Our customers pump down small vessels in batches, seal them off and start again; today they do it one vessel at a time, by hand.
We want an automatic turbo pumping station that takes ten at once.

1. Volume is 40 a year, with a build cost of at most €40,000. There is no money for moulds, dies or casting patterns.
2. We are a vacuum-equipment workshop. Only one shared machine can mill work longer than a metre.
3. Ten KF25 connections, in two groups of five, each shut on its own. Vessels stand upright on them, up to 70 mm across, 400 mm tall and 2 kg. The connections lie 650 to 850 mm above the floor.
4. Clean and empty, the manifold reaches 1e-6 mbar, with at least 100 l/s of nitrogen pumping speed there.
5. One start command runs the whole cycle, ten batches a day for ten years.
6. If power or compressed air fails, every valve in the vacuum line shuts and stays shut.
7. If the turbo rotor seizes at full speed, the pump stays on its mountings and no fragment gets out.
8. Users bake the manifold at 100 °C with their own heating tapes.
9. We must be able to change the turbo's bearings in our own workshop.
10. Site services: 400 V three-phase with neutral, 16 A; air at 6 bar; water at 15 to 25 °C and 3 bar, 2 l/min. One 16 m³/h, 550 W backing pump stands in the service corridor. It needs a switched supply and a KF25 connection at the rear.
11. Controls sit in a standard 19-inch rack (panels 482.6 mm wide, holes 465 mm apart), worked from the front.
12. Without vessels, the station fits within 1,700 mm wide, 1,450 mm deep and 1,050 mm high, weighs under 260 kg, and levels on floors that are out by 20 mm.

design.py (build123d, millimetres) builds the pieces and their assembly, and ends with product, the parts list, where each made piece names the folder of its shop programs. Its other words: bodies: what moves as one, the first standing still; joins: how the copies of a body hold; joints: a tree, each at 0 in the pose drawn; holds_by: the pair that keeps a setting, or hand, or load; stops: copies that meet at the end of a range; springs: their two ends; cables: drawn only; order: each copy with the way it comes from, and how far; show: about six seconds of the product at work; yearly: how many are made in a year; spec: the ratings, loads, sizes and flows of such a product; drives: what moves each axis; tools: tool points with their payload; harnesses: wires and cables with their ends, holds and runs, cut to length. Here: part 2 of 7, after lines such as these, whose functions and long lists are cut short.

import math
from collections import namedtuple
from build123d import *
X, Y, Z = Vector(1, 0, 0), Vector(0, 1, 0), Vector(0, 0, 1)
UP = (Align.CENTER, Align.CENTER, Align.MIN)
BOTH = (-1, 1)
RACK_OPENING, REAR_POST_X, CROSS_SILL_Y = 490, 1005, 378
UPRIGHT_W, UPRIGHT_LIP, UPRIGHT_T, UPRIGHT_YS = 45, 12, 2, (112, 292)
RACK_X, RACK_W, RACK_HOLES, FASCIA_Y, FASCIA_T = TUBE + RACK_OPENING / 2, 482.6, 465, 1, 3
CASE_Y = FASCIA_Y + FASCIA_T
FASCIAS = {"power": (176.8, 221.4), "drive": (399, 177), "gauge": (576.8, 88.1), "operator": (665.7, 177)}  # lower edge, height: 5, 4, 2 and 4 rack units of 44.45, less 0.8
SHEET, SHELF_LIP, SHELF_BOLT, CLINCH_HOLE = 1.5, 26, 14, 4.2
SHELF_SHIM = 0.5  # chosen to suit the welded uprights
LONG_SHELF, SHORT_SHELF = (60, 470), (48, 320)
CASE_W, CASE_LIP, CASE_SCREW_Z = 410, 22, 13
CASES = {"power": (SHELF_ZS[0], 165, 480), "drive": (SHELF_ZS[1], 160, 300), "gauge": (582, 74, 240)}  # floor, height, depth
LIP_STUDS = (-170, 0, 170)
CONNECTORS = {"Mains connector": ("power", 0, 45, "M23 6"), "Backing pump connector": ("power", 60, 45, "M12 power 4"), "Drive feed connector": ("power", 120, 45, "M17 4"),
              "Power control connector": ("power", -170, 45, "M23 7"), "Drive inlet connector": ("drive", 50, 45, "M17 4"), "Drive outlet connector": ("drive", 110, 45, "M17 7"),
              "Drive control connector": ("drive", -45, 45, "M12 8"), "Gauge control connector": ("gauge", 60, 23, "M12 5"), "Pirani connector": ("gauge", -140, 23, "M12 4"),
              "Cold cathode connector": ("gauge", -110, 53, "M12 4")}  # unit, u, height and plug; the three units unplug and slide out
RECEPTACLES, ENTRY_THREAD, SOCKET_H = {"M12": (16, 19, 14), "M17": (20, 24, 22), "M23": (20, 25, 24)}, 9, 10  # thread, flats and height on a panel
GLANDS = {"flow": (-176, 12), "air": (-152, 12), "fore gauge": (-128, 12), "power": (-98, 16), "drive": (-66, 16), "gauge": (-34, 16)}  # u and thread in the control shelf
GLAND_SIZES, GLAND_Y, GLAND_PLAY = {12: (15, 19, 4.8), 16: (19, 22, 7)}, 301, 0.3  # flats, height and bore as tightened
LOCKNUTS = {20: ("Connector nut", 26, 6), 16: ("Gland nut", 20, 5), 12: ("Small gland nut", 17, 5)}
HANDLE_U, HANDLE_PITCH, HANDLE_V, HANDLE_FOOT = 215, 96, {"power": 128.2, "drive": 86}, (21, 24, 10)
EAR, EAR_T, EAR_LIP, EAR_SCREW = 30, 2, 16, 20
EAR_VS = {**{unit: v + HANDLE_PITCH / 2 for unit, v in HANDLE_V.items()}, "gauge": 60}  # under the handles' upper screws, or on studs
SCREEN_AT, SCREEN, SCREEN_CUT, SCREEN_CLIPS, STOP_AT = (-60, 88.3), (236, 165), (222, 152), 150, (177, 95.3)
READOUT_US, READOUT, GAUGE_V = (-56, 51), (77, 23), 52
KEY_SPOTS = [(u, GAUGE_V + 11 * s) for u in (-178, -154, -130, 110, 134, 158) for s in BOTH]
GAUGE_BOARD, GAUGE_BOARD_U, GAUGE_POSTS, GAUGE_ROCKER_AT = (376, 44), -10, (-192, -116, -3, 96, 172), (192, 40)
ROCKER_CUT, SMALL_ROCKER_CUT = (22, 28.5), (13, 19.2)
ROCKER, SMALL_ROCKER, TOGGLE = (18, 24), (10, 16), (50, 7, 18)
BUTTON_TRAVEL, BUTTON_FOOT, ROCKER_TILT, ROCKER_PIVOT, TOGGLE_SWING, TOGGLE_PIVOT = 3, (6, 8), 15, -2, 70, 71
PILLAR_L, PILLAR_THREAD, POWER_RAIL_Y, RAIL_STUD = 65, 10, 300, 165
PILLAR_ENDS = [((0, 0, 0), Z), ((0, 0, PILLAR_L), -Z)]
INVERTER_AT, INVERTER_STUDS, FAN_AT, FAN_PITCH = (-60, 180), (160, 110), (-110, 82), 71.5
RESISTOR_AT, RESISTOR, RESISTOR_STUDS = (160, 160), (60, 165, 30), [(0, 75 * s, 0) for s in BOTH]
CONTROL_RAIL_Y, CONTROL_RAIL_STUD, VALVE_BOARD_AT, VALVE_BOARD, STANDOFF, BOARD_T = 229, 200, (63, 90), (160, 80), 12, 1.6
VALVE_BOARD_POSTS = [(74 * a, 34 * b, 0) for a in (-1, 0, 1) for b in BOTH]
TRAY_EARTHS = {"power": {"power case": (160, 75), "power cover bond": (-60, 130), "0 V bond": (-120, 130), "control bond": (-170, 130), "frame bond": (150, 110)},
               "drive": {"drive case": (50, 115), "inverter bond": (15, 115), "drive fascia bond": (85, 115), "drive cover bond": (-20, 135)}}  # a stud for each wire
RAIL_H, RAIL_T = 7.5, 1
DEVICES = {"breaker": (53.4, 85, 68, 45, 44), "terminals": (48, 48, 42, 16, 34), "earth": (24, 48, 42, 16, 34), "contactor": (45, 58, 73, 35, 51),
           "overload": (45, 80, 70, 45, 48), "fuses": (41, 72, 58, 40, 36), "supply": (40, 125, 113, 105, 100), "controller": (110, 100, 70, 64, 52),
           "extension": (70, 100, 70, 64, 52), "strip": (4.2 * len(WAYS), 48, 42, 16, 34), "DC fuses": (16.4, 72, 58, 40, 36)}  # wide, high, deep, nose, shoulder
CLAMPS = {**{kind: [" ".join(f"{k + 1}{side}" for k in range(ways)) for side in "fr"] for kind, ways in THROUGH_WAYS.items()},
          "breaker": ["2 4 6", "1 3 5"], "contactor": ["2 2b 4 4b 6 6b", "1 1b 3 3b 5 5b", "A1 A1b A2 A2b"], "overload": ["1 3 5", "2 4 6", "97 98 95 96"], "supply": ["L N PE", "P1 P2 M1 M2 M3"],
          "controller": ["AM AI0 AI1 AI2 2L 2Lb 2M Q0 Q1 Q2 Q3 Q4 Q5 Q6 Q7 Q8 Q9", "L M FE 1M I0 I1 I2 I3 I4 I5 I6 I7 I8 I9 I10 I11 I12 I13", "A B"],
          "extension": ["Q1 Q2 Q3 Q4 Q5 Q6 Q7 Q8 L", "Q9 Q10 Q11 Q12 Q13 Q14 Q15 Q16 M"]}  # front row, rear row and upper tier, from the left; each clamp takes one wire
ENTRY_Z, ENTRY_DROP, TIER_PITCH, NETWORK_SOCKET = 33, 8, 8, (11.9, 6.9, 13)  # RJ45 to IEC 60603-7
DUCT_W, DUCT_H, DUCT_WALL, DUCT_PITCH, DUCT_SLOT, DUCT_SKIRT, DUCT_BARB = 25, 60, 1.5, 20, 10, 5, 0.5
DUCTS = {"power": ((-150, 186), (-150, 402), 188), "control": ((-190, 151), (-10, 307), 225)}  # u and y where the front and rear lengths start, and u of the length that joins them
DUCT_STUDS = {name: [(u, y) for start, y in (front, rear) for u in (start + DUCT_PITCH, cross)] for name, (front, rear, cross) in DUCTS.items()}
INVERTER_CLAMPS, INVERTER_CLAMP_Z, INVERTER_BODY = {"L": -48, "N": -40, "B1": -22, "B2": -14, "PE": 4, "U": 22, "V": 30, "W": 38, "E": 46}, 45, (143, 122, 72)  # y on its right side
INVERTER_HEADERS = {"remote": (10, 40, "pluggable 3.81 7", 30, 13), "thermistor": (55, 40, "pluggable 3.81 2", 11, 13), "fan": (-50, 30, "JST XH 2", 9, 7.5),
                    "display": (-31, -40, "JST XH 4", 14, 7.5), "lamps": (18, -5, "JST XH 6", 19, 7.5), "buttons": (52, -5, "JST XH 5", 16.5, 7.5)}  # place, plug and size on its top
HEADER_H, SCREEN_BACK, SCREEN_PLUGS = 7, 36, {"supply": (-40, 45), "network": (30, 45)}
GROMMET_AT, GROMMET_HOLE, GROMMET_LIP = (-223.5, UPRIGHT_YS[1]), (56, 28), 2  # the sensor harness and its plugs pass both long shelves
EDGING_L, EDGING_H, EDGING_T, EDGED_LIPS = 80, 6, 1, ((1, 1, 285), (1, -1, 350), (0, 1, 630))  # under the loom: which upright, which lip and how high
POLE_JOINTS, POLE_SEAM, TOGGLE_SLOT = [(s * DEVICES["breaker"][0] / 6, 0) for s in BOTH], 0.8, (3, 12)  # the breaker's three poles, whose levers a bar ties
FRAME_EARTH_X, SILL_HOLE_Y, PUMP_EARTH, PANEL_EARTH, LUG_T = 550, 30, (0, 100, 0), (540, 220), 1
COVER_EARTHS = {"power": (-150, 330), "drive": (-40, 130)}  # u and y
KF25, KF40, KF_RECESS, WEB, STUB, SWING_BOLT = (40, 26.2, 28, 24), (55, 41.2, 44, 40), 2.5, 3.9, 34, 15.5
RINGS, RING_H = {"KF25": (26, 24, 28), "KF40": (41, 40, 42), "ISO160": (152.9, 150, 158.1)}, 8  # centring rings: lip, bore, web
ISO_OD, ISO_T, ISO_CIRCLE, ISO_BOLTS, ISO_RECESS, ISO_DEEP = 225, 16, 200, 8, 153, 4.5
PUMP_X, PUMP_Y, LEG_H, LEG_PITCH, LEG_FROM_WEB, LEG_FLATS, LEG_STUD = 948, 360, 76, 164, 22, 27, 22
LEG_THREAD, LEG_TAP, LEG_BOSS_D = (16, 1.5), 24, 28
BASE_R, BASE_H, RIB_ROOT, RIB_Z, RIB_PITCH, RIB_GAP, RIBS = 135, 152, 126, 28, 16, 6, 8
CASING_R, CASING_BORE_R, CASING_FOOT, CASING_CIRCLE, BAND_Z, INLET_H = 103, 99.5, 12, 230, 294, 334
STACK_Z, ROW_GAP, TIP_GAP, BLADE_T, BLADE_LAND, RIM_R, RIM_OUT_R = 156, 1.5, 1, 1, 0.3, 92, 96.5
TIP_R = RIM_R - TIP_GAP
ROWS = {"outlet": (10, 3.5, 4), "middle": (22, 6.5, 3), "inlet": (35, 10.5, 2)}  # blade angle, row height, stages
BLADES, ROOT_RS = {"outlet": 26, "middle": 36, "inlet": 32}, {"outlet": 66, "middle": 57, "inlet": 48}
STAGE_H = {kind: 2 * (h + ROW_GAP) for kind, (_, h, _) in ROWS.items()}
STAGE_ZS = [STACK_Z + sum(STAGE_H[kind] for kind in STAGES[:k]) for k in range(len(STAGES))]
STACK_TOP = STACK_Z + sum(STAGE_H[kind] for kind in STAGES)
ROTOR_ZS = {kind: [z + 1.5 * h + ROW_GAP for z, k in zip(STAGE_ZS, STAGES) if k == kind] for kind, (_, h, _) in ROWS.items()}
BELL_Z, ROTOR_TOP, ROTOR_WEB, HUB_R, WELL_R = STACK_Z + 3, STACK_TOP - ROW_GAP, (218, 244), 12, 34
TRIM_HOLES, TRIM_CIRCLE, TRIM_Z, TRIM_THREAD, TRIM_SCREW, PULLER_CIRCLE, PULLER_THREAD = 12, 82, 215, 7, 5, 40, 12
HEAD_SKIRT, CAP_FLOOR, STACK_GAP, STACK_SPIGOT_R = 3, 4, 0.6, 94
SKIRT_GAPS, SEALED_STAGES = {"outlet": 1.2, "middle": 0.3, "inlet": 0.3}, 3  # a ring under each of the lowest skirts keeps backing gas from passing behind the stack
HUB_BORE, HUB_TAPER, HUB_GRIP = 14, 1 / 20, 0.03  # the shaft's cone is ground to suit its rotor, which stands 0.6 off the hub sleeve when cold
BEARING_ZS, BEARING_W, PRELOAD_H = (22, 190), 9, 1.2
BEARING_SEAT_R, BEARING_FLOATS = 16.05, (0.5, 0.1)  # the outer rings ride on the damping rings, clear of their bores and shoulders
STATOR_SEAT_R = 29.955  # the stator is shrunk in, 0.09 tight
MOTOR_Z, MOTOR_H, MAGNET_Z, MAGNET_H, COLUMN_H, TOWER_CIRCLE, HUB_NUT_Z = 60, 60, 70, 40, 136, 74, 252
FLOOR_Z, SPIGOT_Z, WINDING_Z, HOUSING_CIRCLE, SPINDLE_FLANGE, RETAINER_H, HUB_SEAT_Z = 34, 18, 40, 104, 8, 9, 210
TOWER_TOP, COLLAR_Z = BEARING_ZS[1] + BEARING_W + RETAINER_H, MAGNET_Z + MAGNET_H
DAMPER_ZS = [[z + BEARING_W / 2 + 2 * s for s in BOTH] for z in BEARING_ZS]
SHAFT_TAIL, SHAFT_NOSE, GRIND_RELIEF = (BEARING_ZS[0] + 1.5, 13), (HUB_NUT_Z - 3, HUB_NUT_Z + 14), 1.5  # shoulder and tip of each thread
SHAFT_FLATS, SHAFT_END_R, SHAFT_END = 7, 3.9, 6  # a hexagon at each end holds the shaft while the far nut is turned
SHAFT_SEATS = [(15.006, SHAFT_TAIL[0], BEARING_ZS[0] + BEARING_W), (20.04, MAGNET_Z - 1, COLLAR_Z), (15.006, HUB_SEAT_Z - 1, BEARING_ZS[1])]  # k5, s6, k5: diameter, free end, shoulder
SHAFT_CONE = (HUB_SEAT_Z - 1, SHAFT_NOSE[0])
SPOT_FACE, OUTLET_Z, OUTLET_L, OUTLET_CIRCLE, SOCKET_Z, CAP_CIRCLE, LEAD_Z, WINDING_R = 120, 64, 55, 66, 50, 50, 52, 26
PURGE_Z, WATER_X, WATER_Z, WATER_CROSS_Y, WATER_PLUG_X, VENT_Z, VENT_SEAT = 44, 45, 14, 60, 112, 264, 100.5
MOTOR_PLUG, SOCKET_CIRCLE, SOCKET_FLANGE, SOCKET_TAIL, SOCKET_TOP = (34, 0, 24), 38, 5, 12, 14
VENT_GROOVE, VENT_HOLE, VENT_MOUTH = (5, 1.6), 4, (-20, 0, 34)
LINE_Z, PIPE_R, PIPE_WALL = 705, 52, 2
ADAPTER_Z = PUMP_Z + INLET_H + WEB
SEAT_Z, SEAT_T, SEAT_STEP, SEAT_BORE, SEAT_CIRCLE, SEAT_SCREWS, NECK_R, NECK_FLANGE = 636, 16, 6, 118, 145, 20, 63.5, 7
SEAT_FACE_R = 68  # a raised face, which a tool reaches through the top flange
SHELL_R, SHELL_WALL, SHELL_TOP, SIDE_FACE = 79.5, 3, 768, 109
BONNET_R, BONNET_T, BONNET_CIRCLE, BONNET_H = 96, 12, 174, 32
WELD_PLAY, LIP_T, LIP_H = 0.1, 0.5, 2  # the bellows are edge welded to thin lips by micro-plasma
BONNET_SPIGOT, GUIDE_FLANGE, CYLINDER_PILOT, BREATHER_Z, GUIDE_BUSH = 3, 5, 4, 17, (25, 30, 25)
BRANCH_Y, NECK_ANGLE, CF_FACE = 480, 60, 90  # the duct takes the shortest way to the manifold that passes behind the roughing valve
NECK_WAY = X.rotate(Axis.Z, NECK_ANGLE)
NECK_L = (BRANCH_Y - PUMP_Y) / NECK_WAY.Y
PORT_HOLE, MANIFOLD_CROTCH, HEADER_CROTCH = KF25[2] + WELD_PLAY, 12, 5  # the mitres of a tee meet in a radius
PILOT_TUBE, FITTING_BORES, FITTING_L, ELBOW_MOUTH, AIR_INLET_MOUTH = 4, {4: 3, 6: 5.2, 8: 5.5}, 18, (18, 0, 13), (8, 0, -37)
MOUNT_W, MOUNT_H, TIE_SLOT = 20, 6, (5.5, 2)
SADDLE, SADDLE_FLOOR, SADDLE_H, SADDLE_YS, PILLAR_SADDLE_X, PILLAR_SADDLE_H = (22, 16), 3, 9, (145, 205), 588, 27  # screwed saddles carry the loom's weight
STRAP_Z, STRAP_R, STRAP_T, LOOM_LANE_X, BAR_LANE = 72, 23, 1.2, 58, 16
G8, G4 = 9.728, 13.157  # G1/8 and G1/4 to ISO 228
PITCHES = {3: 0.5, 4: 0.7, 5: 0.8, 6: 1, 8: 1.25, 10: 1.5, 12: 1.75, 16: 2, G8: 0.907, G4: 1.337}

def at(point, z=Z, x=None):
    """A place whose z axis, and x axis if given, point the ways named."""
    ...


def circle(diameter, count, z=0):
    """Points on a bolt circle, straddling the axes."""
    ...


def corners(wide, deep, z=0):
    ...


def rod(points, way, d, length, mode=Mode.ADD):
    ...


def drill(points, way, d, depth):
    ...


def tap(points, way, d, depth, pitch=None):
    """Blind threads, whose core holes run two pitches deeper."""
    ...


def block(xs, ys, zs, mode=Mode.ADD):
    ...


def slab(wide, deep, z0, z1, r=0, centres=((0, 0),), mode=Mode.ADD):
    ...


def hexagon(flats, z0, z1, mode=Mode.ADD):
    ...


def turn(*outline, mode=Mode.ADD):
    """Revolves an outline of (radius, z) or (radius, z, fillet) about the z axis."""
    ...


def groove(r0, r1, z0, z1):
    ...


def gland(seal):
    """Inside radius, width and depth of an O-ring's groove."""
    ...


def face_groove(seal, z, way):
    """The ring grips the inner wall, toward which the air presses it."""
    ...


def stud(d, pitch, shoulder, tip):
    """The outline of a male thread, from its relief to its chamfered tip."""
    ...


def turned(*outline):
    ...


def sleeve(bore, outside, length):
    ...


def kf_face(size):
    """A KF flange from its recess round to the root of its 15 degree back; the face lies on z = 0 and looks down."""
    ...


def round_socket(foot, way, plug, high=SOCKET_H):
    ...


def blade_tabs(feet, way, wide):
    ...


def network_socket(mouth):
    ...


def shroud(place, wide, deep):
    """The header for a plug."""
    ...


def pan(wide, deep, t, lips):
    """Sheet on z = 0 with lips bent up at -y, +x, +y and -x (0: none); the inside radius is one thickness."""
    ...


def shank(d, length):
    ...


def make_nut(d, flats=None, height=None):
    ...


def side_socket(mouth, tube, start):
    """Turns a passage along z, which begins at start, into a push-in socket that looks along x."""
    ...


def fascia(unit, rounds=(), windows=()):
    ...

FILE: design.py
def make_gauge_fascia():
    windows = [((u, GAUGE_V), (READOUT[0] + 1, READOUT[1] + 1)) for u in READOUT_US]
    rounds = [(u, v, 10) for u, v in KEY_SPOTS] + [(u, GAUGE_V, CLINCH_HOLE) for u in GAUGE_POSTS] + [(s * HANDLE_U, EAR_VS["gauge"], 4) for s in BOTH]
    return fascia("gauge", rounds, [*windows, (GAUGE_ROCKER_AT, SMALL_ROCKER_CUT)])


def make_operator_fascia():
    return fascia("operator", [(*STOP_AT, 22.3)], [(SCREEN_AT, SCREEN_CUT)])


def shelf(span, holes=()):
    """Its top lies on z = 0 and its lips point to +z; y runs toward the front."""
    middle = sum(span) / 2
    with BuildPart() as piece:
        add(pan(RACK_OPENING - 2 * SHELF_SHIM, span[1] - span[0], SHEET, (0, SHELF_LIP, 0, SHELF_LIP)))
        drill([(-RACK_OPENING / 2, middle - y, SHELF_BOLT) for y in UPRIGHT_YS], X, 6.6, RACK_OPENING)
        for u, y, d in holes:
            drill([(u, middle - y, 0)], Z, d, SHEET)
    return piece.part


def oblong(centre, grow, z0, z1, mode=Mode.ADD):
    """The grommet's hole, grown all round."""
    with BuildSketch(Plane.XY.offset(z0)) as outline:
        with Locations(centre):
            SlotOverall(*[size + 2 * grow for size in GROMMET_HOLE], rotation=90)
    extrude(outline.sketch, z1 - z0, mode=mode)


def make_long_shelf():
    plain = shelf(LONG_SHELF)
    with BuildPart() as piece:
        add(plain)
        oblong((GROMMET_AT[0], sum(LONG_SHELF) / 2 - GROMMET_AT[1]), 0, 0, SHEET, Mode.SUBTRACT)
    return piece.part


def make_grommet():
    with BuildPart() as grommet:
        for grow, z0, z1 in ((GROMMET_LIP, 0, GROMMET_LIP), (0, -SHEET, 0), (GROMMET_LIP / 2, -SHEET - GROMMET_LIP, -SHEET)):
            oblong((0, 0), grow, z0, z1)
        oblong((0, 0), -GROMMET_LIP, -SHEET - GROMMET_LIP, GROMMET_LIP, Mode.SUBTRACT)
    return grommet.part


def make_edging():
    """It straddles a sheet's edge, which lies along x on z = 0."""
    with BuildPart() as edging:
        slab(EDGING_L, UPRIGHT_T + 2 * EDGING_T, EDGING_T - EDGING_H, EDGING_T)
        fillet(edging.edges().filter_by(Axis.X).group_by(Axis.Z)[-1], 1.5 * EDGING_T)
        slab(EDGING_L, UPRIGHT_T, -EDGING_H, 0, mode=Mode.SUBTRACT)
    return edging.part


def make_control_shelf():
    posts = [(VALVE_BOARD_AT[0] + u, VALVE_BOARD_AT[1] + y, CLINCH_HOLE) for u, y, _ in VALVE_BOARD_POSTS]
    studs = [(s * CONTROL_RAIL_STUD, CONTROL_RAIL_Y) for s in BOTH] + DUCT_STUDS["control"]
    return shelf(SHORT_SHELF, [(u, y, 3) for u, y in studs] + posts + [(u, GLAND_Y, d + GLAND_PLAY) for u, d in GLANDS.values()])


FLOOR_STUDS = {
    "power": [(s * RAIL_STUD, POWER_RAIL_Y) for s in BOTH] + DUCT_STUDS["power"],
    "drive": [(middle[0] + u, middle[1] + y) for middle, studs in ((INVERTER_AT, corners(*INVERTER_STUDS)), (RESISTOR_AT, RESISTOR_STUDS)) for u, y, _ in studs],
    "gauge": [],
}
CONNECTOR_THREADS = {name: RECEPTACLES[plug.split()[0]][0] for name, (*_, plug) in CONNECTORS.items()}


def tray(unit):
    _, high, deep = CASES[unit]
    with BuildPart() as piece:
        add(pan(CASE_W - 2 * SHEET, deep, SHEET, (CASE_LIP, CASE_LIP, high - SHEET, CASE_LIP)))
        drill([(u, -deep / 2, CASE_SCREW_Z) for u in LIP_STUDS], Y, 3.4, SHEET)
        drill([(-CASE_W / 2, s * (deep / 2 - 40), CASE_SCREW_Z) for s in BOTH], X, CLINCH_HOLE, CASE_W)
        for name, (owner, u, z, _) in CONNECTORS.items():
            if owner == unit:
                drill([(u, deep / 2, z)], -Y, CONNECTOR_THREADS[name] + GLAND_PLAY, SHEET)
        for u, y in FLOOR_STUDS[unit]:
            drill([(u, y - CASE_Y - deep / 2, 0)], Z, 3, SHEET)
        if unit in TRAY_EARTHS:
            drill([(u, deep / 2, z) for u, z in TRAY_EARTHS[unit].values()], -Y, 5.5, SHEET)
        if unit == "drive":
            drill([(FAN_AT[0] + u, deep / 2, FAN_AT[1] + z) for u, z, _ in corners(FAN_PITCH, FAN_PITCH)], -Y, 4.5, SHEET)
            with BuildSketch(Plane.XZ.offset(-deep / 2)):
                with Locations(FAN_AT), GridLocations(9, 1, 7, 1):
                    SlotOverall(60, 5, rotation=90)
            extrude(amount=SHEET, mode=Mode.SUBTRACT)
    return piece.part


def cover(unit):
    """Its top lies on z = 0 and its sides point to +z."""
    floor, high, deep = CASES[unit]
    with BuildPart() as piece:
        add(pan(CASE_W, deep, SHEET, (0, high - 3, 0, high - 3)))
        drill([(-CASE_W / 2, s * (deep / 2 - 40), high - CASE_SCREW_Z) for s in BOTH], X, 3.4, CASE_W)
        drill([(-CASE_W / 2, deep / 2 - EAR_SCREW, floor + high - FASCIAS[unit][0] - EAR_VS[unit])], X, CLINCH_HOLE, CASE_W)
        if unit in COVER_EARTHS:
            drill([(COVER_EARTHS[unit][0], CASE_Y + deep / 2 - COVER_EARTHS[unit][1], 0)], Z, 5, SHEET)
        with BuildSketch(Plane.YZ):
            with Locations((0, 0.4 * high)), GridLocations(70, 12, deep // 100, high // 35):
                SlotOverall(60, 4)
        extrude(amount=CASE_W, both=True, mode=Mode.SUBTRACT)
    return piece.part


def make_power_tray():
    return tray("power")


def make_drive_tray():
    return tray("drive")


def make_gauge_tray():
    return tray("gauge")


def make_power_cover():
    return cover("power")


def make_drive_cover():
    return cover("drive")


def make_gauge_cover():
    return cover("gauge")


def make_case_ear():
    """Ties a fascia to the side of its cover."""
    with BuildPart() as ear:
        add(pan(EAR, EAR, EAR_T, (EAR_LIP, 0, 0, 0)))
        drill([(0, EAR_SCREW - EAR / 2, 0)], Z, 3.6, EAR_T)
        drill([(0, -EAR / 2, HANDLE_U - CASE_W / 2)], Y, 4.8, EAR_T)
    return ear.part


def make_breaker_pillar():
    with BuildPart() as pillar:
        hexagon(8, 0, PILLAR_L)
        for mouth, way in PILLAR_ENDS:
            drill([mouth], way, 4, PILLAR_THREAD)
    return pillar.part


def make_gauge_board():
    with BuildPart() as board:
        slab(*GAUGE_BOARD, 0, BOARD_T, 2)
        drill([(u - GAUGE_BOARD_U, 0, 0) for u in GAUGE_POSTS], Z, 3.2, BOARD_T)
    return board.part


def make_valve_board():
    with BuildPart() as board:
        slab(*VALVE_BOARD, 0, BOARD_T, 2)
        drill(VALVE_BOARD_POSTS, Z, 3.2, BOARD_T)
    return board.part


def make_din_rail(stud, hole):
    """Top-hat rail 35 x 7.5 to IEC 60715."""
    length = 2 * stud + 20
    with BuildPart() as rail:
        slab(length, 27, 0, RAIL_H)
        slab(length, 35, RAIL_H - RAIL_T, RAIL_H)
        slab(length, 25, RAIL_T, RAIL_H, mode=Mode.SUBTRACT)
        drill([(s * stud, 0, 0) for s in BOTH], Z, hole, RAIL_T)
    return rail.part


def entries(kind):
    """Where the wire goes into each clamp of a rail device."""
    wide, high, deep, nose, shoulder = DEVICES[kind]
    front, rear, *tier = (row.split() for row in CLAMPS[kind])
    z = RAIL_H + shoulder - ENTRY_DROP if kind == "supply" else ENTRY_Z
    rows = {name: Vector(wide * ((k + 0.5) / len(row) - 0.5), side * high / 2, z) for side, row in zip(BOTH, (front, rear)) for k, name in enumerate(row)}
    return rows | {name: Vector(TIER_PITCH * (k + 1) - wide / 2, nose / 2, RAIL_H + deep - ENTRY_DROP) for row in tier for k, name in enumerate(row)}


CONTROLLER_PORT = at((0, -DEVICES["controller"][3] / 2, RAIL_H + DEVICES["controller"][2] - ENTRY_DROP), -Y, X)


def make_rail_device(kind):
    """A case that clips on a rail whose foot lies on z = 0. Wires go in at its ends, and each clamp is worked from above."""
    wide, high, deep, nose, shoulder = DEVICES[kind]
    with BuildPart() as device:
        slab(wide, high, 2, RAIL_H + shoulder)
        slab(wide, nose, RAIL_H, RAIL_H + deep)
        slab(wide, 33.8, 2, RAIL_H, mode=Mode.SUBTRACT)
        slab(wide, 35, RAIL_H - RAIL_T, RAIL_H, mode=Mode.SUBTRACT)
        for side in BOTH:
            mouths = [p for p in entries(kind).values() if p.Y * side > 0]
            drill(mouths, -side * Y, 3, 8)
            drill([(p.X, p.Y - 5 * side, RAIL_H + (deep if p.Z > RAIL_H + shoulder else shoulder)) for p in mouths], -Z, 3, 5)
        if kind == "controller":
            network_socket(CONTROLLER_PORT)
    return device.part


def duct_layer(name, wide, z0, z1, mode=Mode.ADD):
    """Three mitred lengths that make a U round a rail."""
    (_, front), (_, rear), cross = DUCTS[name]
    for start, y in DUCTS[name][:2]:
        block((start, cross), (y - wide / 2, y + wide / 2), (z0, z1), mode)
    block((cross - wide / 2, cross + wide / 2), (front - wide / 2, rear + wide / 2), (z0, z1), mode)


def duct_slots(name, side):
    return range(DUCTS[name][side > 0][0] + DUCT_PITCH // 2, DUCTS[name][2] - DUCT_W, DUCT_PITCH)


def make_duct(name):
    neck = DUCT_H - DUCT_SKIRT
    with BuildPart() as duct:
        duct_layer(name, DUCT_W, 0, neck)
        duct_layer(name, DUCT_W - 2 * DUCT_BARB, neck, neck + DUCT_WALL)
        duct_layer(name, DUCT_W, neck + DUCT_WALL, DUCT_H)
        duct_layer(name, DUCT_W - 2 * DUCT_WALL, DUCT_WALL, DUCT_H, Mode.SUBTRACT)
        slots = [(u, DUCTS[name][side > 0][1]) for side in BOTH for u in duct_slots(name, side)]
        slab(DUCT_SLOT, DUCT_W, DUCT_SLOT, DUCT_H, centres=slots, mode=Mode.SUBTRACT)
        drill([(u, y, 0) for u, y in DUCT_STUDS[name]], Z, 3.6, DUCT_WALL)
    return duct.part


def make_duct_cover(name):
    neck = DUCT_H - DUCT_SKIRT
    with BuildPart() as lid:
        duct_layer(name, DUCT_W + 2 * DUCT_WALL, neck, DUCT_H + DUCT_WALL)
        duct_layer(name, DUCT_W, neck + DUCT_WALL, DUCT_H, Mode.SUBTRACT)
        duct_layer(name, DUCT_W - 2 * DUCT_BARB, neck, DUCT_H, Mode.SUBTRACT)
    return lid.part


def toggle(sides, play=0, mode=Mode.ADD):
    wide, thick, reach = TOGGLE
    rod([(-wide / 2 - play, 0, TOGGLE_PIVOT)], X, 16 + 2 * play, wide + 2 * play, mode)
    with Locations(*[Location((0, 0, TOGGLE_PIVOT), (s * TOGGLE_SWING / 2, 0, 0)) for s in sides]):
        Box(wide + 2 * play, thick, reach, align=UP, mode=mode)


def make_breaker():
    case, (_, high, deep, *_) = make_rail_device("breaker"), DEVICES["breaker"]
    with BuildPart() as breaker:
        add(case)
        toggle(BOTH, 0.1, Mode.SUBTRACT)
        slab(POLE_SEAM, high, RAIL_H + deep - POLE_SEAM, RAIL_H + deep, centres=POLE_JOINTS, mode=Mode.SUBTRACT)
    return breaker.part


def make_breaker_lever():
    with BuildPart() as lever:
        toggle([1])
        chamfer(lever.faces().sort_by_distance((0, 0, TOGGLE_PIVOT)).filter_by(Axis.X, reverse=True)[-1].edges(), 1.5)
        for u, _ in POLE_JOINTS:
            drill([(u - TOGGLE_SLOT[0] / 2, 0, TOGGLE_PIVOT)], X, 2 * TOGGLE_SLOT[1], TOGGLE_SLOT[0])
    return lever.part


def make_handle(wide, thick, reach, r, foot=None):
    half = HANDLE_PITCH / 2
    with BuildPart() as handle:
        with BuildLine():
            FilletPolyline((0, -half, 0), (0, -half, reach), (0, half, reach), (0, half, 0), radius=r)
        with BuildSketch():
            with Locations((0, -half)):
                Circle(wide / 2) if wide == thick else RectangleRounded(wide, thick, 4)
        sweep()
        if foot:
            slab(*foot[:2], 0, foot[2], 5, [(0, s * half) for s in BOTH])
        drill([(0, s * half, 0) for s in BOTH], Z, 4, 10)
    return handle.part


def make_screen_case():
    with BuildPart() as case:
        slab(*SCREEN, 0, 6, 4)
        chamfer(case.edges().group_by(Axis.Z)[-1], 1.5)
        slab(SCREEN_CUT[0] - 1, SCREEN_CUT[1] - 1, -SCREEN_BACK, 0)
        shroud(at((*SCREEN_PLUGS["supply"], -SCREEN_BACK), -Z, X), 18, 17)
        network_socket(at((*SCREEN_PLUGS["network"], -SCREEN_BACK), -Z, X))
        slab(186, 120, 5, 6, 3, mode=Mode.SUBTRACT)
        slab(156, 92, 3, 5, mode=Mode.SUBTRACT)
        slab(12, 6, -20, -16, centres=[p[:2] for p in corners(SCREEN_CLIPS, SCREEN_CUT[1] - 1)], mode=Mode.SUBTRACT)
    return case.part


def make_screen_glass():
    with BuildPart() as glass:
        slab(156, 92, 3, 4.5)
    return glass.part


def make_screen_clamp():
    with BuildPart() as clamp:
        slab(16, 10, -20, -FASCIA_T, 1)
        block((-6, 6), (-8, 0), (-20, -16))  # hooks into the screen's case
        rod([(0, 0, -20)], -Z, 4, 12)
    return clamp.part


def make_snap_bezel(size, cut, front, back):
    """A bezel whose two barbs catch behind the panel."""
    with BuildPart() as bezel:
        slab(*size, 0, front, 1.5)
        slab(cut[0] - 0.2, cut[1] - 0.2, -back, 0)
        with BuildSketch(Plane.YZ):
            Polygon((-cut[1] / 2 - 0.5, -FASCIA_T), (-cut[1] / 2 + 0.2, -9), (cut[1] / 2 - 0.2, -9), (cut[1] / 2 + 0.5, -FASCIA_T), align=None)
        extrude(amount=4, both=True)
    return bezel.part


def make_rocker_case(size, cut, rocker, tabs, tab_w):
    (wide, high), bezel = rocker, make_snap_bezel(size, cut, 2, -tabs[0][2])
    with BuildPart() as case:
        add(bezel)
        blade_tabs(tabs, -Z, tab_w)
        slab(wide + 0.2, high + 2.5, ROCKER_PIVOT, 2, mode=Mode.SUBTRACT)
        drill([(-wide / 2 - 0.9, 0, ROCKER_PIVOT)], X, 2.1, wide + 1.8)
    return case.part


def make_rocker(wide, high):
    raised = ROCKER_PIVOT + high / 2 * math.tan(math.radians(ROCKER_TILT))
    with BuildPart() as rocker:
        with BuildSketch(Plane.YZ):
            Polygon((-high / 2, raised), (0, ROCKER_PIVOT), (high / 2, ROCKER_PIVOT), (high / 2, 3), (0, 4), (1.5 - high / 2, 7), align=None)
        extrude(amount=wide / 2, both=True)
        rod([(-wide / 2 - 0.8, 0, ROCKER_PIVOT)], X, 2, wide + 1.6)
    return rocker.part


def make_display_glass():
    with BuildPart() as glass:
        slab(46, 16, 4, 4.6, 1)
    return glass.part


def make_keypad():
    with BuildPart() as keypad:
        slab(68, 52, 0, 0.8, 3)
        slab(13, 8, 0.8, 2.2, 2, [(u, v) for u in (-21, 0, 21) for v in (1, 15)])
        slab(24, 10, 0.8, 2.2, 2, [(16 * s, -16) for s in BOTH])
    return keypad.part


def make_readout():
    with BuildPart() as readout:
        slab(*READOUT, -STANDOFF, 0.5)
    return readout.part


def make_key():
    with BuildPart() as key:
        slab(12, 12, -STANDOFF, 4 - STANDOFF)
        rod([(0, 0, 4 - STANDOFF)], Z, 9, STANDOFF - 2.5)
    return key.part


def make_button_bezel():
    floor, lip = BUTTON_FOOT[0] - BUTTON_TRAVEL, BUTTON_FOOT[1]
    return turned((0, -24), (11, -24), (11, 0), (14.75, 0), (14.75, 9), (13, 11), (11.35, 11), (11.35, lip), (12.35, lip), (12.35, floor), (0, floor))


def button_foot():
    low, high = BUTTON_FOOT
    return [(0, low), (12.25, low), (12.25, high), (11.25, high)]


def make_button_cap():
    return turned(*button_foot(), (11.25, 14), (10, 15), (0, 15))


def make_stop_head():
    return turned(*button_foot(), (11.25, 11), (9, 11), (9, 18), (15, 19), (15, 26), (11, 30), (0, 31))


def make_contact_block():
    with BuildPart() as contacts:
        slab(30, 36, -48, -FASCIA_T, 3)
        drill([(0, 0, 0)], -Z, 22, 26)
    return contacts.part


def make_phase_lamp():
    return turned((0, -42), (10, -42), (10, -16), (11, -16), (11, 0), (14.5, 0), (14.5, 4), (12.5, 5), (12, 11), (9, 13), (0, 13))


def make_status_lamp():
    return turned((0, -18), (4, -18), (4, 0), (5, 0), (5, 1.5), (2.5, 1.5), (1.5, 2.5), (0, 2.5))


def make_gland(d):
    flats, high, bore = GLAND_SIZES[d]
    with BuildPart() as gland:
        turn((0, -ENTRY_THREAD), (d / 2, -ENTRY_THREAD), (d / 2, 0), (flats / 2 - 0.5, 0), (flats / 2 - 0.5, high - 5), (flats / 3, high), (0, high))
        hexagon(flats, 0, 5)
        Hole(bore / 2)
    return gland.part


def make_receptacle(name):
    plug = CONNECTORS[name][3]
    d, flats, high = RECEPTACLES[plug.split()[0]]
    with BuildPart() as receptacle:
        hexagon(flats, 0, 4)
        rod([(0, 0, 0)], -Z, d, ENTRY_THREAD)
        round_socket((0, 0, 0), Z, plug, high)
    return receptacle.part


def make_gland_nut(d):
    return make_nut(d, *LOCKNUTS[d][1:])


def make_bulkhead():
    return turned((0, -30), (11, -30), (11, 0), (14, 0), (14, 4), (11, 4), (11, 16), (8, 16), (8, 4), (0, 4))


def make_air_inlet():
    with BuildPart() as inlet:
        turn((0, -44), (7.5, -44), (7.5, -30), (11, -30), (11, 0), (14, 0), (14, 4), (8, 4), (8, 16), (4, 16), (4, 2), (0, 2))
        side_socket(AIR_INLET_MOUTH, 8, 2)
    return inlet.part


def make_inverter():
    wide, deep, high = INVERTER_BODY
    with BuildPart() as inverter:
        slab(175, 125, 0, SHEET, 3)
        slab(wide, deep, SHEET, high, 3)
        drill([(wide / 2, y, INVERTER_CLAMP_Z) for y in INVERTER_CLAMPS.values()], -X, 3, 8)
        drill([(wide / 2 - 5, y, high) for y in INVERTER_CLAMPS.values()], -Z, 4, 20)
        for u, y, _, *size in INVERTER_HEADERS.values():
            shroud(Pos(u, y, high), *size)
        slab(5, deep, 6, 26, centres=[(10 * k, 0) for k in range(-6, 7)], mode=Mode.SUBTRACT)
        drill(corners(*INVERTER_STUDS), Z, 3.4, SHEET)
    return inverter.part


def make_brake_resistor():
    wide, long, high = RESISTOR
    with BuildPart() as resistor:
        slab(wide, long, 0, SHEET, 3)
        slab(wide, long - 30, SHEET, high)
        slab(3, long, high - 2, high, centres=[(8 * k, 0) for k in range(-3, 4)], mode=Mode.SUBTRACT)
        drill(RESISTOR_STUDS, Z, 3.4, SHEET)
    return resistor.part


def make_fan():
    with BuildPart() as fan:
        slab(80, 80, 0, 25, 4)
        groove(17, 38, 0, 25)
        with PolarLocations(27.5, 7), Locations(Location((0, 0, 12.5), (50, 0, 0))):
            Box(24, 18, 1.2)
        drill(corners(FAN_PITCH, FAN_PITCH), Z, 4, 25)
    return fan.part


def tie_bridge(long, wide, high):
    """The bundle lies on it along x, and the tie passes under its top."""
    slab(long, wide, 0, high)
    slab(TIE_SLOT[0], wide, high - 2 * TIE_SLOT[1], high - TIE_SLOT[1], mode=Mode.SUBTRACT)


def make_tie_mount():
    with BuildPart() as mount:
        tie_bridge(10, 8, MOUNT_H)
        slab(MOUNT_W, MOUNT_W, 0, 2, 2)
    return mount.part


def make_tie_saddle(high):
    with BuildPart() as saddle:
        tie_bridge(*SADDLE, high)
        Hole(2.25)
        drill([(0, 0, SADDLE_FLOOR)], Z, 8.5, high)
    return saddle.part

def make_tie_strap():
    """A band round a valve's cylinder, with a bridge toward +x."""
    with BuildPart() as strap:
        Cylinder(STRAP_R + STRAP_T, 8)
        block((0, STRAP_R + MOUNT_H), (-5, 5), (-4, 4))
        Hole(STRAP_R)
        slab(*TIE_SLOT[::-1], -4, 4, centres=[(STRAP_R + MOUNT_H / 2, 0)], mode=Mode.SUBTRACT)
    return strap.part


# Turbo pump: many of its pieces share the base's origin; the others, such as the rows and the outlet, have their own

WATER_MOUTHS, WATER_CROSS = [(s * WATER_X, -SPOT_FACE, WATER_Z) for s in BOTH], [(WATER_PLUG_X, WATER_CROSS_Y, WATER_Z)]
BACKING_MOUTH, SOCKET_MOUTH, PURGE_MOUTH = [(0, SPOT_FACE, OUTLET_Z)], [(-SPOT_FACE, 0, SOCKET_Z)], [(0, -SPOT_FACE, PURGE_Z)]
SPOT_FACES = [(BACKING_MOUTH, Y, 82), (SOCKET_MOUTH, -X, 50), (PURGE_MOUTH, -Y, 44), (WATER_MOUTHS, -Y, 24), (WATER_CROSS, X, 16)]
BASE_THREADS = [(circle(CASING_CIRCLE, 8, BASE_H), -Z, 6, 16), (circle(HOUSING_CIRCLE, 4, FLOOR_Z), -Z, 6, 10), (circle(CAP_CIRCLE, 4), Z, 4, 10), (corners(LEG_PITCH, LEG_PITCH), Z, LEG_THREAD[0], LEG_TAP, LEG_THREAD[1]),
                ([(x, SPOT_FACE, OUTLET_Z + z) for x, z, _ in circle(OUTLET_CIRCLE, 4)], -Y, 5, 12), ([(-SPOT_FACE, y, SOCKET_Z + z) for y, z, _ in circle(SOCKET_CIRCLE, 4)], X, 4, 10),
                (PURGE_MOUTH, Y, G4, 13), (WATER_MOUTHS, Y, G8, 9), (WATER_CROSS, -X, G8, 9), ([PUMP_EARTH], Z, 5, 12)]
GASWAYS = [(BACKING_MOUTH, -Y, KF40[3], 36), (SOCKET_MOUTH, X, 14, 36), (PURGE_MOUTH, Y, 6, 32)]
WATERWAYS = [(WATER_MOUTHS, Y, 8, SPOT_FACE + WATER_CROSS_Y + 6), (WATER_CROSS, -X, 7, WATER_PLUG_X + WATER_X)]


def make_pump_base():
    ribs = [(r, RIB_Z + k * RIB_PITCH + dz) for k in range(RIBS) for r, dz in ((BASE_R, 0), (RIB_ROOT, 0), (RIB_ROOT, RIB_GAP), (BASE_R, RIB_GAP))]
    spigot = CASING_BORE_R - 0.05
    with BuildPart() as base:
        turn((16, 0.5), (16.5, 0), (BASE_R - 3, 0), (BASE_R, 3), *ribs, (BASE_R, BASE_H - 1), (BASE_R - 1, BASE_H), (spigot, BASE_H), (spigot, STACK_Z - 0.5), (spigot - 0.5, STACK_Z),
             (RIM_R, STACK_Z), (RIM_R, FLOOR_Z, 5), (25.5, FLOOR_Z), (25, FLOOR_Z - 1), (25, SPIGOT_Z - 1), (16, SPIGOT_Z - 1))
        face_groove("Casing seal", BASE_H, -1)
        for spot_face in SPOT_FACES:
            drill(*spot_face, BASE_R)
        for thread in BASE_THREADS:
            tap(*thread)
        for passage in GASWAYS + WATERWAYS:  # water runs in, across and out under the motor
            drill(*passage)
    return base.part


def damper_grooves(zs):
    _, wide, deep = gland("Damping ring")
    for z in zs:
        groove(BEARING_SEAT_R, 16 + deep, z - wide / 2, z + wide / 2)


def make_motor_housing():
    """Holds the stator and, in line with it, the lower bearing, which floats under a shoulder."""
    flange, shoulder = FLOOR_Z + SPINDLE_FLANGE, BEARING_ZS[0] + BEARING_W + BEARING_FLOATS[0]
    with BuildPart() as housing:
        turn((BEARING_SEAT_R, SPIGOT_Z + 1), (16.5, SPIGOT_Z), (24.5, SPIGOT_Z), (24.98, SPIGOT_Z + 1), (24.98, FLOOR_Z), (60, FLOOR_Z), (60, flange), (44, flange, 2), (44, COLUMN_H),
             (30.5, COLUMN_H), (STATOR_SEAT_R, COLUMN_H - 1.5), (STATOR_SEAT_R, MOTOR_Z), (27, MOTOR_Z), (27, WINDING_Z, 2), (13.5, WINDING_Z), (13.5, shoulder), (BEARING_SEAT_R, shoulder))
        damper_grooves(DAMPER_ZS[0])
        drill(circle(HOUSING_CIRCLE, 4, FLOOR_Z), Z, 6.6, SPINDLE_FLANGE)
        tap(circle(TOWER_CIRCLE, 4, COLUMN_H), -Z, 5, 12)
        drill([(0, 0, LEAD_Z)], -X, 12, 44)  # motor leads
    return housing.part


def make_motor_stator():
    """The laminated core between its two potted end windings."""
    low, high = -12, MOTOR_H + 5
    return turned((16.5, 0), (18, 0), (18, low, 2), (WINDING_R, low, 2), (WINDING_R, 0), (30, 0), (30, MOTOR_H), (23, MOTOR_H), (23, high, 2), (18, high, 2), (18, MOTOR_H), (16.5, MOTOR_H))


def make_pump_leg():
    with BuildPart() as leg:
        hexagon(LEG_FLATS, 0, LEG_H)
        turn((0, LEG_H), *stud(*LEG_THREAD, LEG_H, LEG_H + LEG_STUD), (0, LEG_H + LEG_STUD))
        tap([(0, 0, 0)], Z, 12, LEG_TAP)
    return leg.part


def make_casing_foot(stock=0):
    bore, face, top, socket = CASING_BORE_R - stock, BASE_H - stock, BASE_H + CASING_FOOT, CASING_R + WELD_PLAY / 2
    with BuildPart() as foot:
        turn((bore, face + 0.5), (bore + 0.5, face), (BASE_R - 1 - stock, face), (BASE_R, BASE_H + 1), (BASE_R, top - 2), (BASE_R - 2, top),
             (CASING_R + 4, top), (CASING_R + 2, top + 3), (socket, top + 3), (socket, STACK_Z), (bore, STACK_Z))
        drill(circle(CASING_CIRCLE, 8, face), Z, 6.6, top - face)
        drill(circle(CASING_CIRCLE, 8, top), -Z, 11, 4)
    return foot.part


def make_pump_casing():
    with BuildPart() as casing:
        turn((CASING_BORE_R, STACK_Z), (CASING_R, STACK_Z), (CASING_R, STACK_TOP), (CASING_BORE_R, STACK_TOP))
        drill([(VENT_SEAT, 0, VENT_Z)], X, PORT_HOLE, 5)
        drill([(VENT_SEAT, 0, VENT_Z)], -X, 10, 5)
    return casing.part


def casing_head(stock=0):
    skirt, socket, face, recess = STACK_TOP - HEAD_SKIRT, CASING_R + WELD_PLAY / 2, INLET_H + stock, ISO_RECESS / 2 - stock
    return turned((socket, STACK_TOP), (socket, skirt), (CASING_R + 2, skirt), (ISO_OD / 2, BAND_Z), (ISO_OD / 2, face), (recess, face), (recess, INLET_H - ISO_DEEP),
                  (74, INLET_H - ISO_DEEP), (74, INLET_H - 12), (RIM_R, STACK_TOP + 6), (RIM_R, STACK_TOP))  # inlet ISO-F160


def make_casing_head():
    """Only its rubber ring presses the stack of spacers down, so that the casing's foot always seats on the base."""
    ring = casing_head()
    with BuildPart() as head:
        add(ring)
        groove(RIM_R, CASING_BORE_R, STACK_TOP, STACK_TOP + STACK_GAP)
        tap(circle(ISO_CIRCLE, ISO_BOLTS, INLET_H), -Z, 10, 18)
    return head.part


def blade_row(kind, r0, r1, hand, count, zs=(0,)):
    """Flat blades between two radii. Seen along the axis, those of the middle and outlet rows overlap."""
    (angle, h, _), pitch = ROWS[kind], 360 / BLADES[kind]
    slope = math.radians(angle)
    wide = (h + BLADE_T / math.cos(slope) - 2 * BLADE_LAND) / math.tan(slope)
    with BuildPart() as blade:
        with BuildSketch(Plane.YZ):
            Rectangle(2 * wide, BLADE_T, rotation=hand * angle)
            Rectangle(wide, h, mode=Mode.INTERSECT)
        extrude(amount=r1 + 1)
        turn((r0, -h), (r1, -h), (r1, h), (r0, h), mode=Mode.INTERSECT)
    with Locations(*[(0, 0, z) for z in zs]), PolarLocations(0, count, pitch / 2, pitch * count):
        add(blade.part)


def stator_half(kind):
    h = ROWS[kind][1]
    with BuildPart() as half:
        turn((RIM_R, -h / 2), (RIM_OUT_R, -h / 2), (RIM_OUT_R, h / 2), (RIM_R, h / 2))
        blade_row(kind, ROOT_RS[kind] + TIP_GAP, RIM_R + 1, -1, BLADES[kind] // 2)
        split(bisect_by=Plane.XZ.offset(-0.1), keep=Keep.BOTTOM)
    return half.part


def spacer(kind):
    """Its skirt centres the stator halves and stops short, so that the stack's load clamps their rims."""
    h, top, outside, gap = ROWS[kind][1], STAGE_H[kind], CASING_BORE_R - 0.1, SKIRT_GAPS[kind]
    return turned((RIM_OUT_R + 0.05, gap), (outside, gap), (outside, top), (RIM_R, top), (RIM_R, h), (RIM_OUT_R + 0.05, h))


def make_inlet_stator_half():
    return stator_half("inlet")


def make_middle_stator_half():
    return stator_half("middle")


def make_outlet_stator_half():
    return stator_half("outlet")


def make_inlet_spacer():
    """Its groove leads the venting gas to the hole, however the ring is turned."""
    plain, (wide, deep), z = spacer("inlet"), VENT_GROOVE, VENT_Z - STAGE_ZS[-2] - 1
    with BuildPart() as ring:
        add(plain)
        groove(CASING_BORE_R - deep, CASING_BORE_R, z - wide / 2, z + wide / 2)
        drill([(RIM_R - 1, 0, z)], X, VENT_HOLE, 10)
    return ring.part


def make_top_spacer():
    """Its wall is closed. The stack ring is stretched over its spigot, and shuts the gap behind the stack off from the inlet."""
    plain, top = spacer("inlet"), STAGE_H["inlet"]
    with BuildPart() as ring:
        add(plain)
        groove(STACK_SPIGOT_R, CASING_BORE_R, top + STACK_GAP - gland("Stack ring")[2], top)
    return ring.part


def make_middle_spacer():
    return spacer("middle")


def make_outlet_spacer():
    return spacer("outlet")


TRIM_RINGS = [[(Vector(p), -Z) for p in circle(TRIM_CIRCLE, TRIM_HOLES, ROTOR_TOP)],
              [(Vector(x, y, z), Vector(-x, -y).normalized()) for x, y, z in circle(2 * ROOT_RS["middle"], TRIM_HOLES, TRIM_Z)]]  # mouth and way in


def hub_cone(z, grip=0):
    """Radius and height of a point of the taper on which the rotor sits."""
    return (HUB_BORE + grip - HUB_TAPER * (z - HUB_SEAT_Z)) / 2, z


def rotor_drum():
    """A bell that hangs over the bearing tower and narrows by a step at each kind of row. The hub's ends stand out of the web, so speed doesn't widen them."""
    steps, (low, high) = [BELL_Z, *[zs[-1] + ROWS[kind][1] / 2 for kind, zs in ROTOR_ZS.items()]], ROTOR_WEB
    outside = [(r, z) for r, *span in zip(ROOT_RS.values(), steps, steps[1:]) for z in span]
    return turned(hub_cone(HUB_SEAT_Z + 1), (7.5, HUB_SEAT_Z), (HUB_R, HUB_SEAT_Z), (HUB_R, low, 4), (28, low, 8), (52, BELL_Z + 22, 20), (56, BELL_Z), *outside,
                  (WELL_R, ROTOR_TOP), (WELL_R, high, 10), (HUB_R, high, 4), (HUB_R, HUB_NUT_Z), hub_cone(HUB_NUT_Z))


def make_pump_rotor():
    """Drum and blades are one piece, with two rings of holes for balancing screws and four threads for a puller."""
    drum = rotor_drum()
    with BuildPart() as rotor:
        add(drum)
        for mouth, way in sum(TRIM_RINGS, []):
            tap([mouth], way, 4, TRIM_THREAD)
        tap(circle(PULLER_CIRCLE, 4, ROTOR_WEB[1]), -Z, 6, PULLER_THREAD)
        for kind, zs in ROTOR_ZS.items():
            blade_row(kind, ROOT_RS[kind] - 1, TIP_R, 1, BLADES[kind], zs)
    return rotor.part


def make_trim_screw():
    with BuildPart() as screw:
        turn((0, 0), *shank(4, TRIM_SCREW))
        hexagon(2, -2.5, 0, Mode.SUBTRACT)
        drill([(0, 0, 0)], -Z, 1, TRIM_SCREW)
    return screw.part


def make_hub_sleeve():
    """Through it the rotor nut clamps the upper bearing."""
    return sleeve(15.1, 20, HUB_SEAT_Z - BEARING_ZS[1] - BEARING_W)


def ground_seat(d, end, shoulder):
    """The outline of a seat, from its lead-in to the relief at its shoulder."""
    way, r = math.copysign(1, shoulder - end), round(d / 2 - 0.3, 1)
    return [(r, end), (d / 2, end + way), (d / 2, shoulder - way * GRIND_RELIEF), (r, shoulder - way * GRIND_RELIEF), (r, shoulder)]


def make_pump_shaft():
    lower, magnet, upper = (ground_seat(*seat) for seat in SHAFT_SEATS)
    (shoulder, tip), relief = SHAFT_CONE, HUB_BORE / 2 - 0.3
    cone = [(relief, shoulder), (relief, shoulder + GRIND_RELIEF), hub_cone(shoulder + GRIND_RELIEF, HUB_GRIP), hub_cone(tip, HUB_GRIP)]
    tail, nose = SHAFT_TAIL[1] - SHAFT_END, SHAFT_NOSE[1]
    with BuildPart() as shaft:
        turn((0, SHAFT_TAIL[1]), *stud(12, 1, *SHAFT_TAIL)[::-1], *lower, (magnet[0][0], lower[-1][1]), *magnet, (12, COLLAR_Z), (12, COLLAR_Z + 8), (10, COLLAR_Z + 10, 2),
             (10, BEARING_ZS[1]), *upper[::-1], *cone, *stud(10, PITCHES[10], *SHAFT_NOSE), (0, nose))
        with BuildSketch(Plane.XY.offset(tail), Plane.XY.offset(nose)):
            RegularPolygon(SHAFT_FLATS / 2, 6, major_radius=False)
            Circle(SHAFT_END_R, mode=Mode.INTERSECT)
        extrude(amount=SHAFT_END)
    return shaft.part


def make_bearing_tower():
    """The retainer tightens on the tower, and the preload lifts the upper bearing against it."""
    seat, foot, flange, relief = BEARING_ZS[1] - BEARING_FLOATS[1], MOTOR_Z + MOTOR_H, COLUMN_H + SPINDLE_FLANGE, TOWER_TOP - RETAINER_H
    spigot = STATOR_SEAT_R - 0.015
    with BuildPart() as tower:
        turn((24, foot + 0.5), (29.5, foot + 0.5), (spigot, foot + 1.5), (spigot, COLUMN_H), (44, COLUMN_H), (44, flange), (23, flange, 3), (23, TOWER_TOP), (18, TOWER_TOP),
             (18, relief + 2), (18.3, relief + 2), (18.3, relief), (BEARING_SEAT_R, relief), (BEARING_SEAT_R, seat), (13.5, seat), (13.5, foot + 12), (24, foot + 6))  # M36 x 1
        damper_grooves(DAMPER_ZS[1])
        drill(circle(TOWER_CIRCLE, 4, COLUMN_H), Z, 5.5, SPINDLE_FLANGE)
    return tower.part


def make_bearing_retainer():
    with BuildPart() as ring:
        turn((11.5, 0), (17.2, 0), (18, 0.8), (18, RETAINER_H), (11.5, RETAINER_H))  # M36 x 1
        drill([(14.5 * s, 0, RETAINER_H) for s in BOTH], -Z, 3, 4)  # for a pin spanner
    return ring.part


def make_bottom_cap():
    top = BEARING_ZS[0] - PRELOAD_H
    with BuildPart() as cap:
        turn((0, -8), (31, -8), (32, -7), (32, 0), (15.95, 0), (15.95, top - 0.5), (15.7, top), (12, top), (12, CAP_FLOOR), (0, CAP_FLOOR))
        face_groove("Bottom cap seal", 0, -1)
        drill(circle(CAP_CIRCLE, 4), -Z, 4.5, 8)
    return cap.part


def make_pump_outlet():
    with BuildPart() as outlet:
        turn((20, KF_RECESS), *kf_face(KF40), (KF40[2] / 2, OUTLET_L - 8), (40, OUTLET_L - 8), (40, OUTLET_L), (20, OUTLET_L))
        face_groove("Outlet seal", OUTLET_L, -1)
        drill(circle(OUTLET_CIRCLE, 4, OUTLET_L), -Z, 5.5, 8)
    return outlet.part


def make_purge_cap():
    with BuildPart() as cap:
        turn((0, -10), (G4 / 2, -10), (G4 / 2, 0), (20, 0), (20, 20), (17, 23), (0, 23))
        hexagon(19, 23, 31)
    return cap.part


def make_motor_socket():
    """Bolted on its O-ring without turning, once the motor's leads are joined to it outside."""
    with BuildPart() as socket:
        turn((0, -SOCKET_TAIL), (6.8, -SOCKET_TAIL), (6.8, 0), (24, 0), (24, SOCKET_FLANGE), (0, SOCKET_FLANGE))
        round_socket((0, 0, 0), Z, "M17 7", SOCKET_TOP)
        face_groove("Motor connector seal", 0, 1)
        drill(circle(SOCKET_CIRCLE, 4), Z, 4.5, SOCKET_FLANGE)
    return socket.part


def make_motor_plug():
    """An angled plug whose cable leaves along x."""
    reach, _, out = MOTOR_PLUG
    with BuildPart() as plug:
        turn((8.5, SOCKET_FLANGE + 1), (14.5, SOCKET_FLANGE + 1), (14.5, SOCKET_TOP), (13, SOCKET_TOP), (13, out + 10, 4), (0, out + 10), (0, SOCKET_TOP), (8.5, SOCKET_TOP))
        rod([(0, 0, out)], X, 16, reach)
    return plug.part


def make_label(r, high, arc):
    with BuildPart() as plate:
        with BuildSketch(Plane.XZ):
            with Locations((r, 0)):
                Rectangle(0.5, high, align=Align.MIN)
        revolve(axis=Axis.Z, revolution_arc=arc)
    return plate.part


# Main valve

def make_inlet_adapter():
    top, bore = SEAT_Z - ADAPTER_Z, SEAT_BORE / 2
    with BuildPart() as adapter:
        turn((ISO_RECESS / 2, 0), (ISO_OD / 2, 0), (ISO_OD / 2, ISO_T - 1), (ISO_OD / 2 - 1, ISO_T), (NECK_R + 2, ISO_T), (NECK_R, ISO_T + 2), (NECK_R, top - NECK_FLANGE),
             (SHELL_R, top - NECK_FLANGE), (SHELL_R, top), (bore, top), (bore, ISO_T), (74, ISO_DEEP), (ISO_RECESS / 2, ISO_DEEP))  # ISO-F160
        face_groove("Adapter seal", top, -1)
        drill(circle(ISO_CIRCLE, ISO_BOLTS), Z, 11, ISO_T)
        drill(circle(SEAT_CIRCLE, SEAT_SCREWS, top), -Z, 5.5, NECK_FLANGE)
    return adapter.part


def make_splinter_screen():
    with BuildPart() as screen:
        with BuildSketch():
            Circle(75)
            with Locations(*[(12 * i, 12 * k) for i in range(-5, 6) for k in range(-5, 6) if math.hypot(i, k) < 5.5]):
                Rectangle(11.2, 11.2, mode=Mode.SUBTRACT)
        extrude(amount=0.6)
        add(sleeve(148, ISO_RECESS - 0.3, ISO_DEEP - (RING_H - WEB) / 2))
    return screen.part


def valve_seat(stock=0):
    bore, spigot, top = SEAT_BORE / 2, SHELL_R - SHELL_WALL - WELD_PLAY, SEAT_T + stock
    return turned((bore, -stock), (SHELL_R, -stock), (SHELL_R, SEAT_STEP), (spigot, SEAT_STEP), (spigot, SEAT_T - 1), (spigot - 0.5, SEAT_T - 0.5), (SEAT_FACE_R, SEAT_T - 0.5),
                  (SEAT_FACE_R, top), (bore + 1, top), (bore, top - 1))


def make_valve_seat():
    ring = valve_seat()
    with BuildPart() as seat:
        add(ring)
        tap(circle(SEAT_CIRCLE, SEAT_SCREWS), Z, 5, 9)
    return seat.part


def make_valve_shell():
    foot = SEAT_Z + SEAT_STEP
    with BuildPart() as shell:
        add(sleeve(2 * (SHELL_R - SHELL_WALL), 2 * SHELL_R, SHELL_TOP - foot))
        drill([(0, 0, LINE_Z - foot)], NECK_WAY, 2 * PIPE_R + WELD_PLAY, 2 * SHELL_R)
        drill([(-SIDE_FACE, 0, LINE_Z - foot)], X, PORT_HOLE, 2 * SIDE_FACE)
    return shell.part


def pipe(start, way, length, r=PIPE_R):
    rod([start], way, 2 * r, length)
    drill([start], way, 2 * (r - PIPE_WALL), length)


def make_valve_neck():
    """Runs along x from the valve's axis to the mitre of the elbow."""
    with BuildPart() as neck:
        pipe((0, 0, 0), X, NECK_L + PIPE_R)
        split(bisect_by=Plane(origin=(NECK_L, 0, 0), z_dir=X.rotate(Axis.Z, -NECK_ANGLE / 2)), keep=Keep.BOTTOM)
        Cylinder(SHELL_R - SHELL_WALL, 4 * PIPE_R, mode=Mode.SUBTRACT)
    return neck.part


def make_top_flange():
    spigot = SHELL_R - SHELL_WALL - WELD_PLAY
    with BuildPart() as flange:
        turn((70, -BONNET_SPIGOT), (spigot - 0.5, -BONNET_SPIGOT), (spigot, 0.5 - BONNET_SPIGOT), (spigot, 0), (BONNET_R, 0), (BONNET_R, BONNET_T), (70.5, BONNET_T), (70, BONNET_T - 0.5))
        face_groove("Main bonnet seal", BONNET_T, -1)
        drill(circle(BONNET_CIRCLE, 8), Z, 6, BONNET_T)
    return flange.part
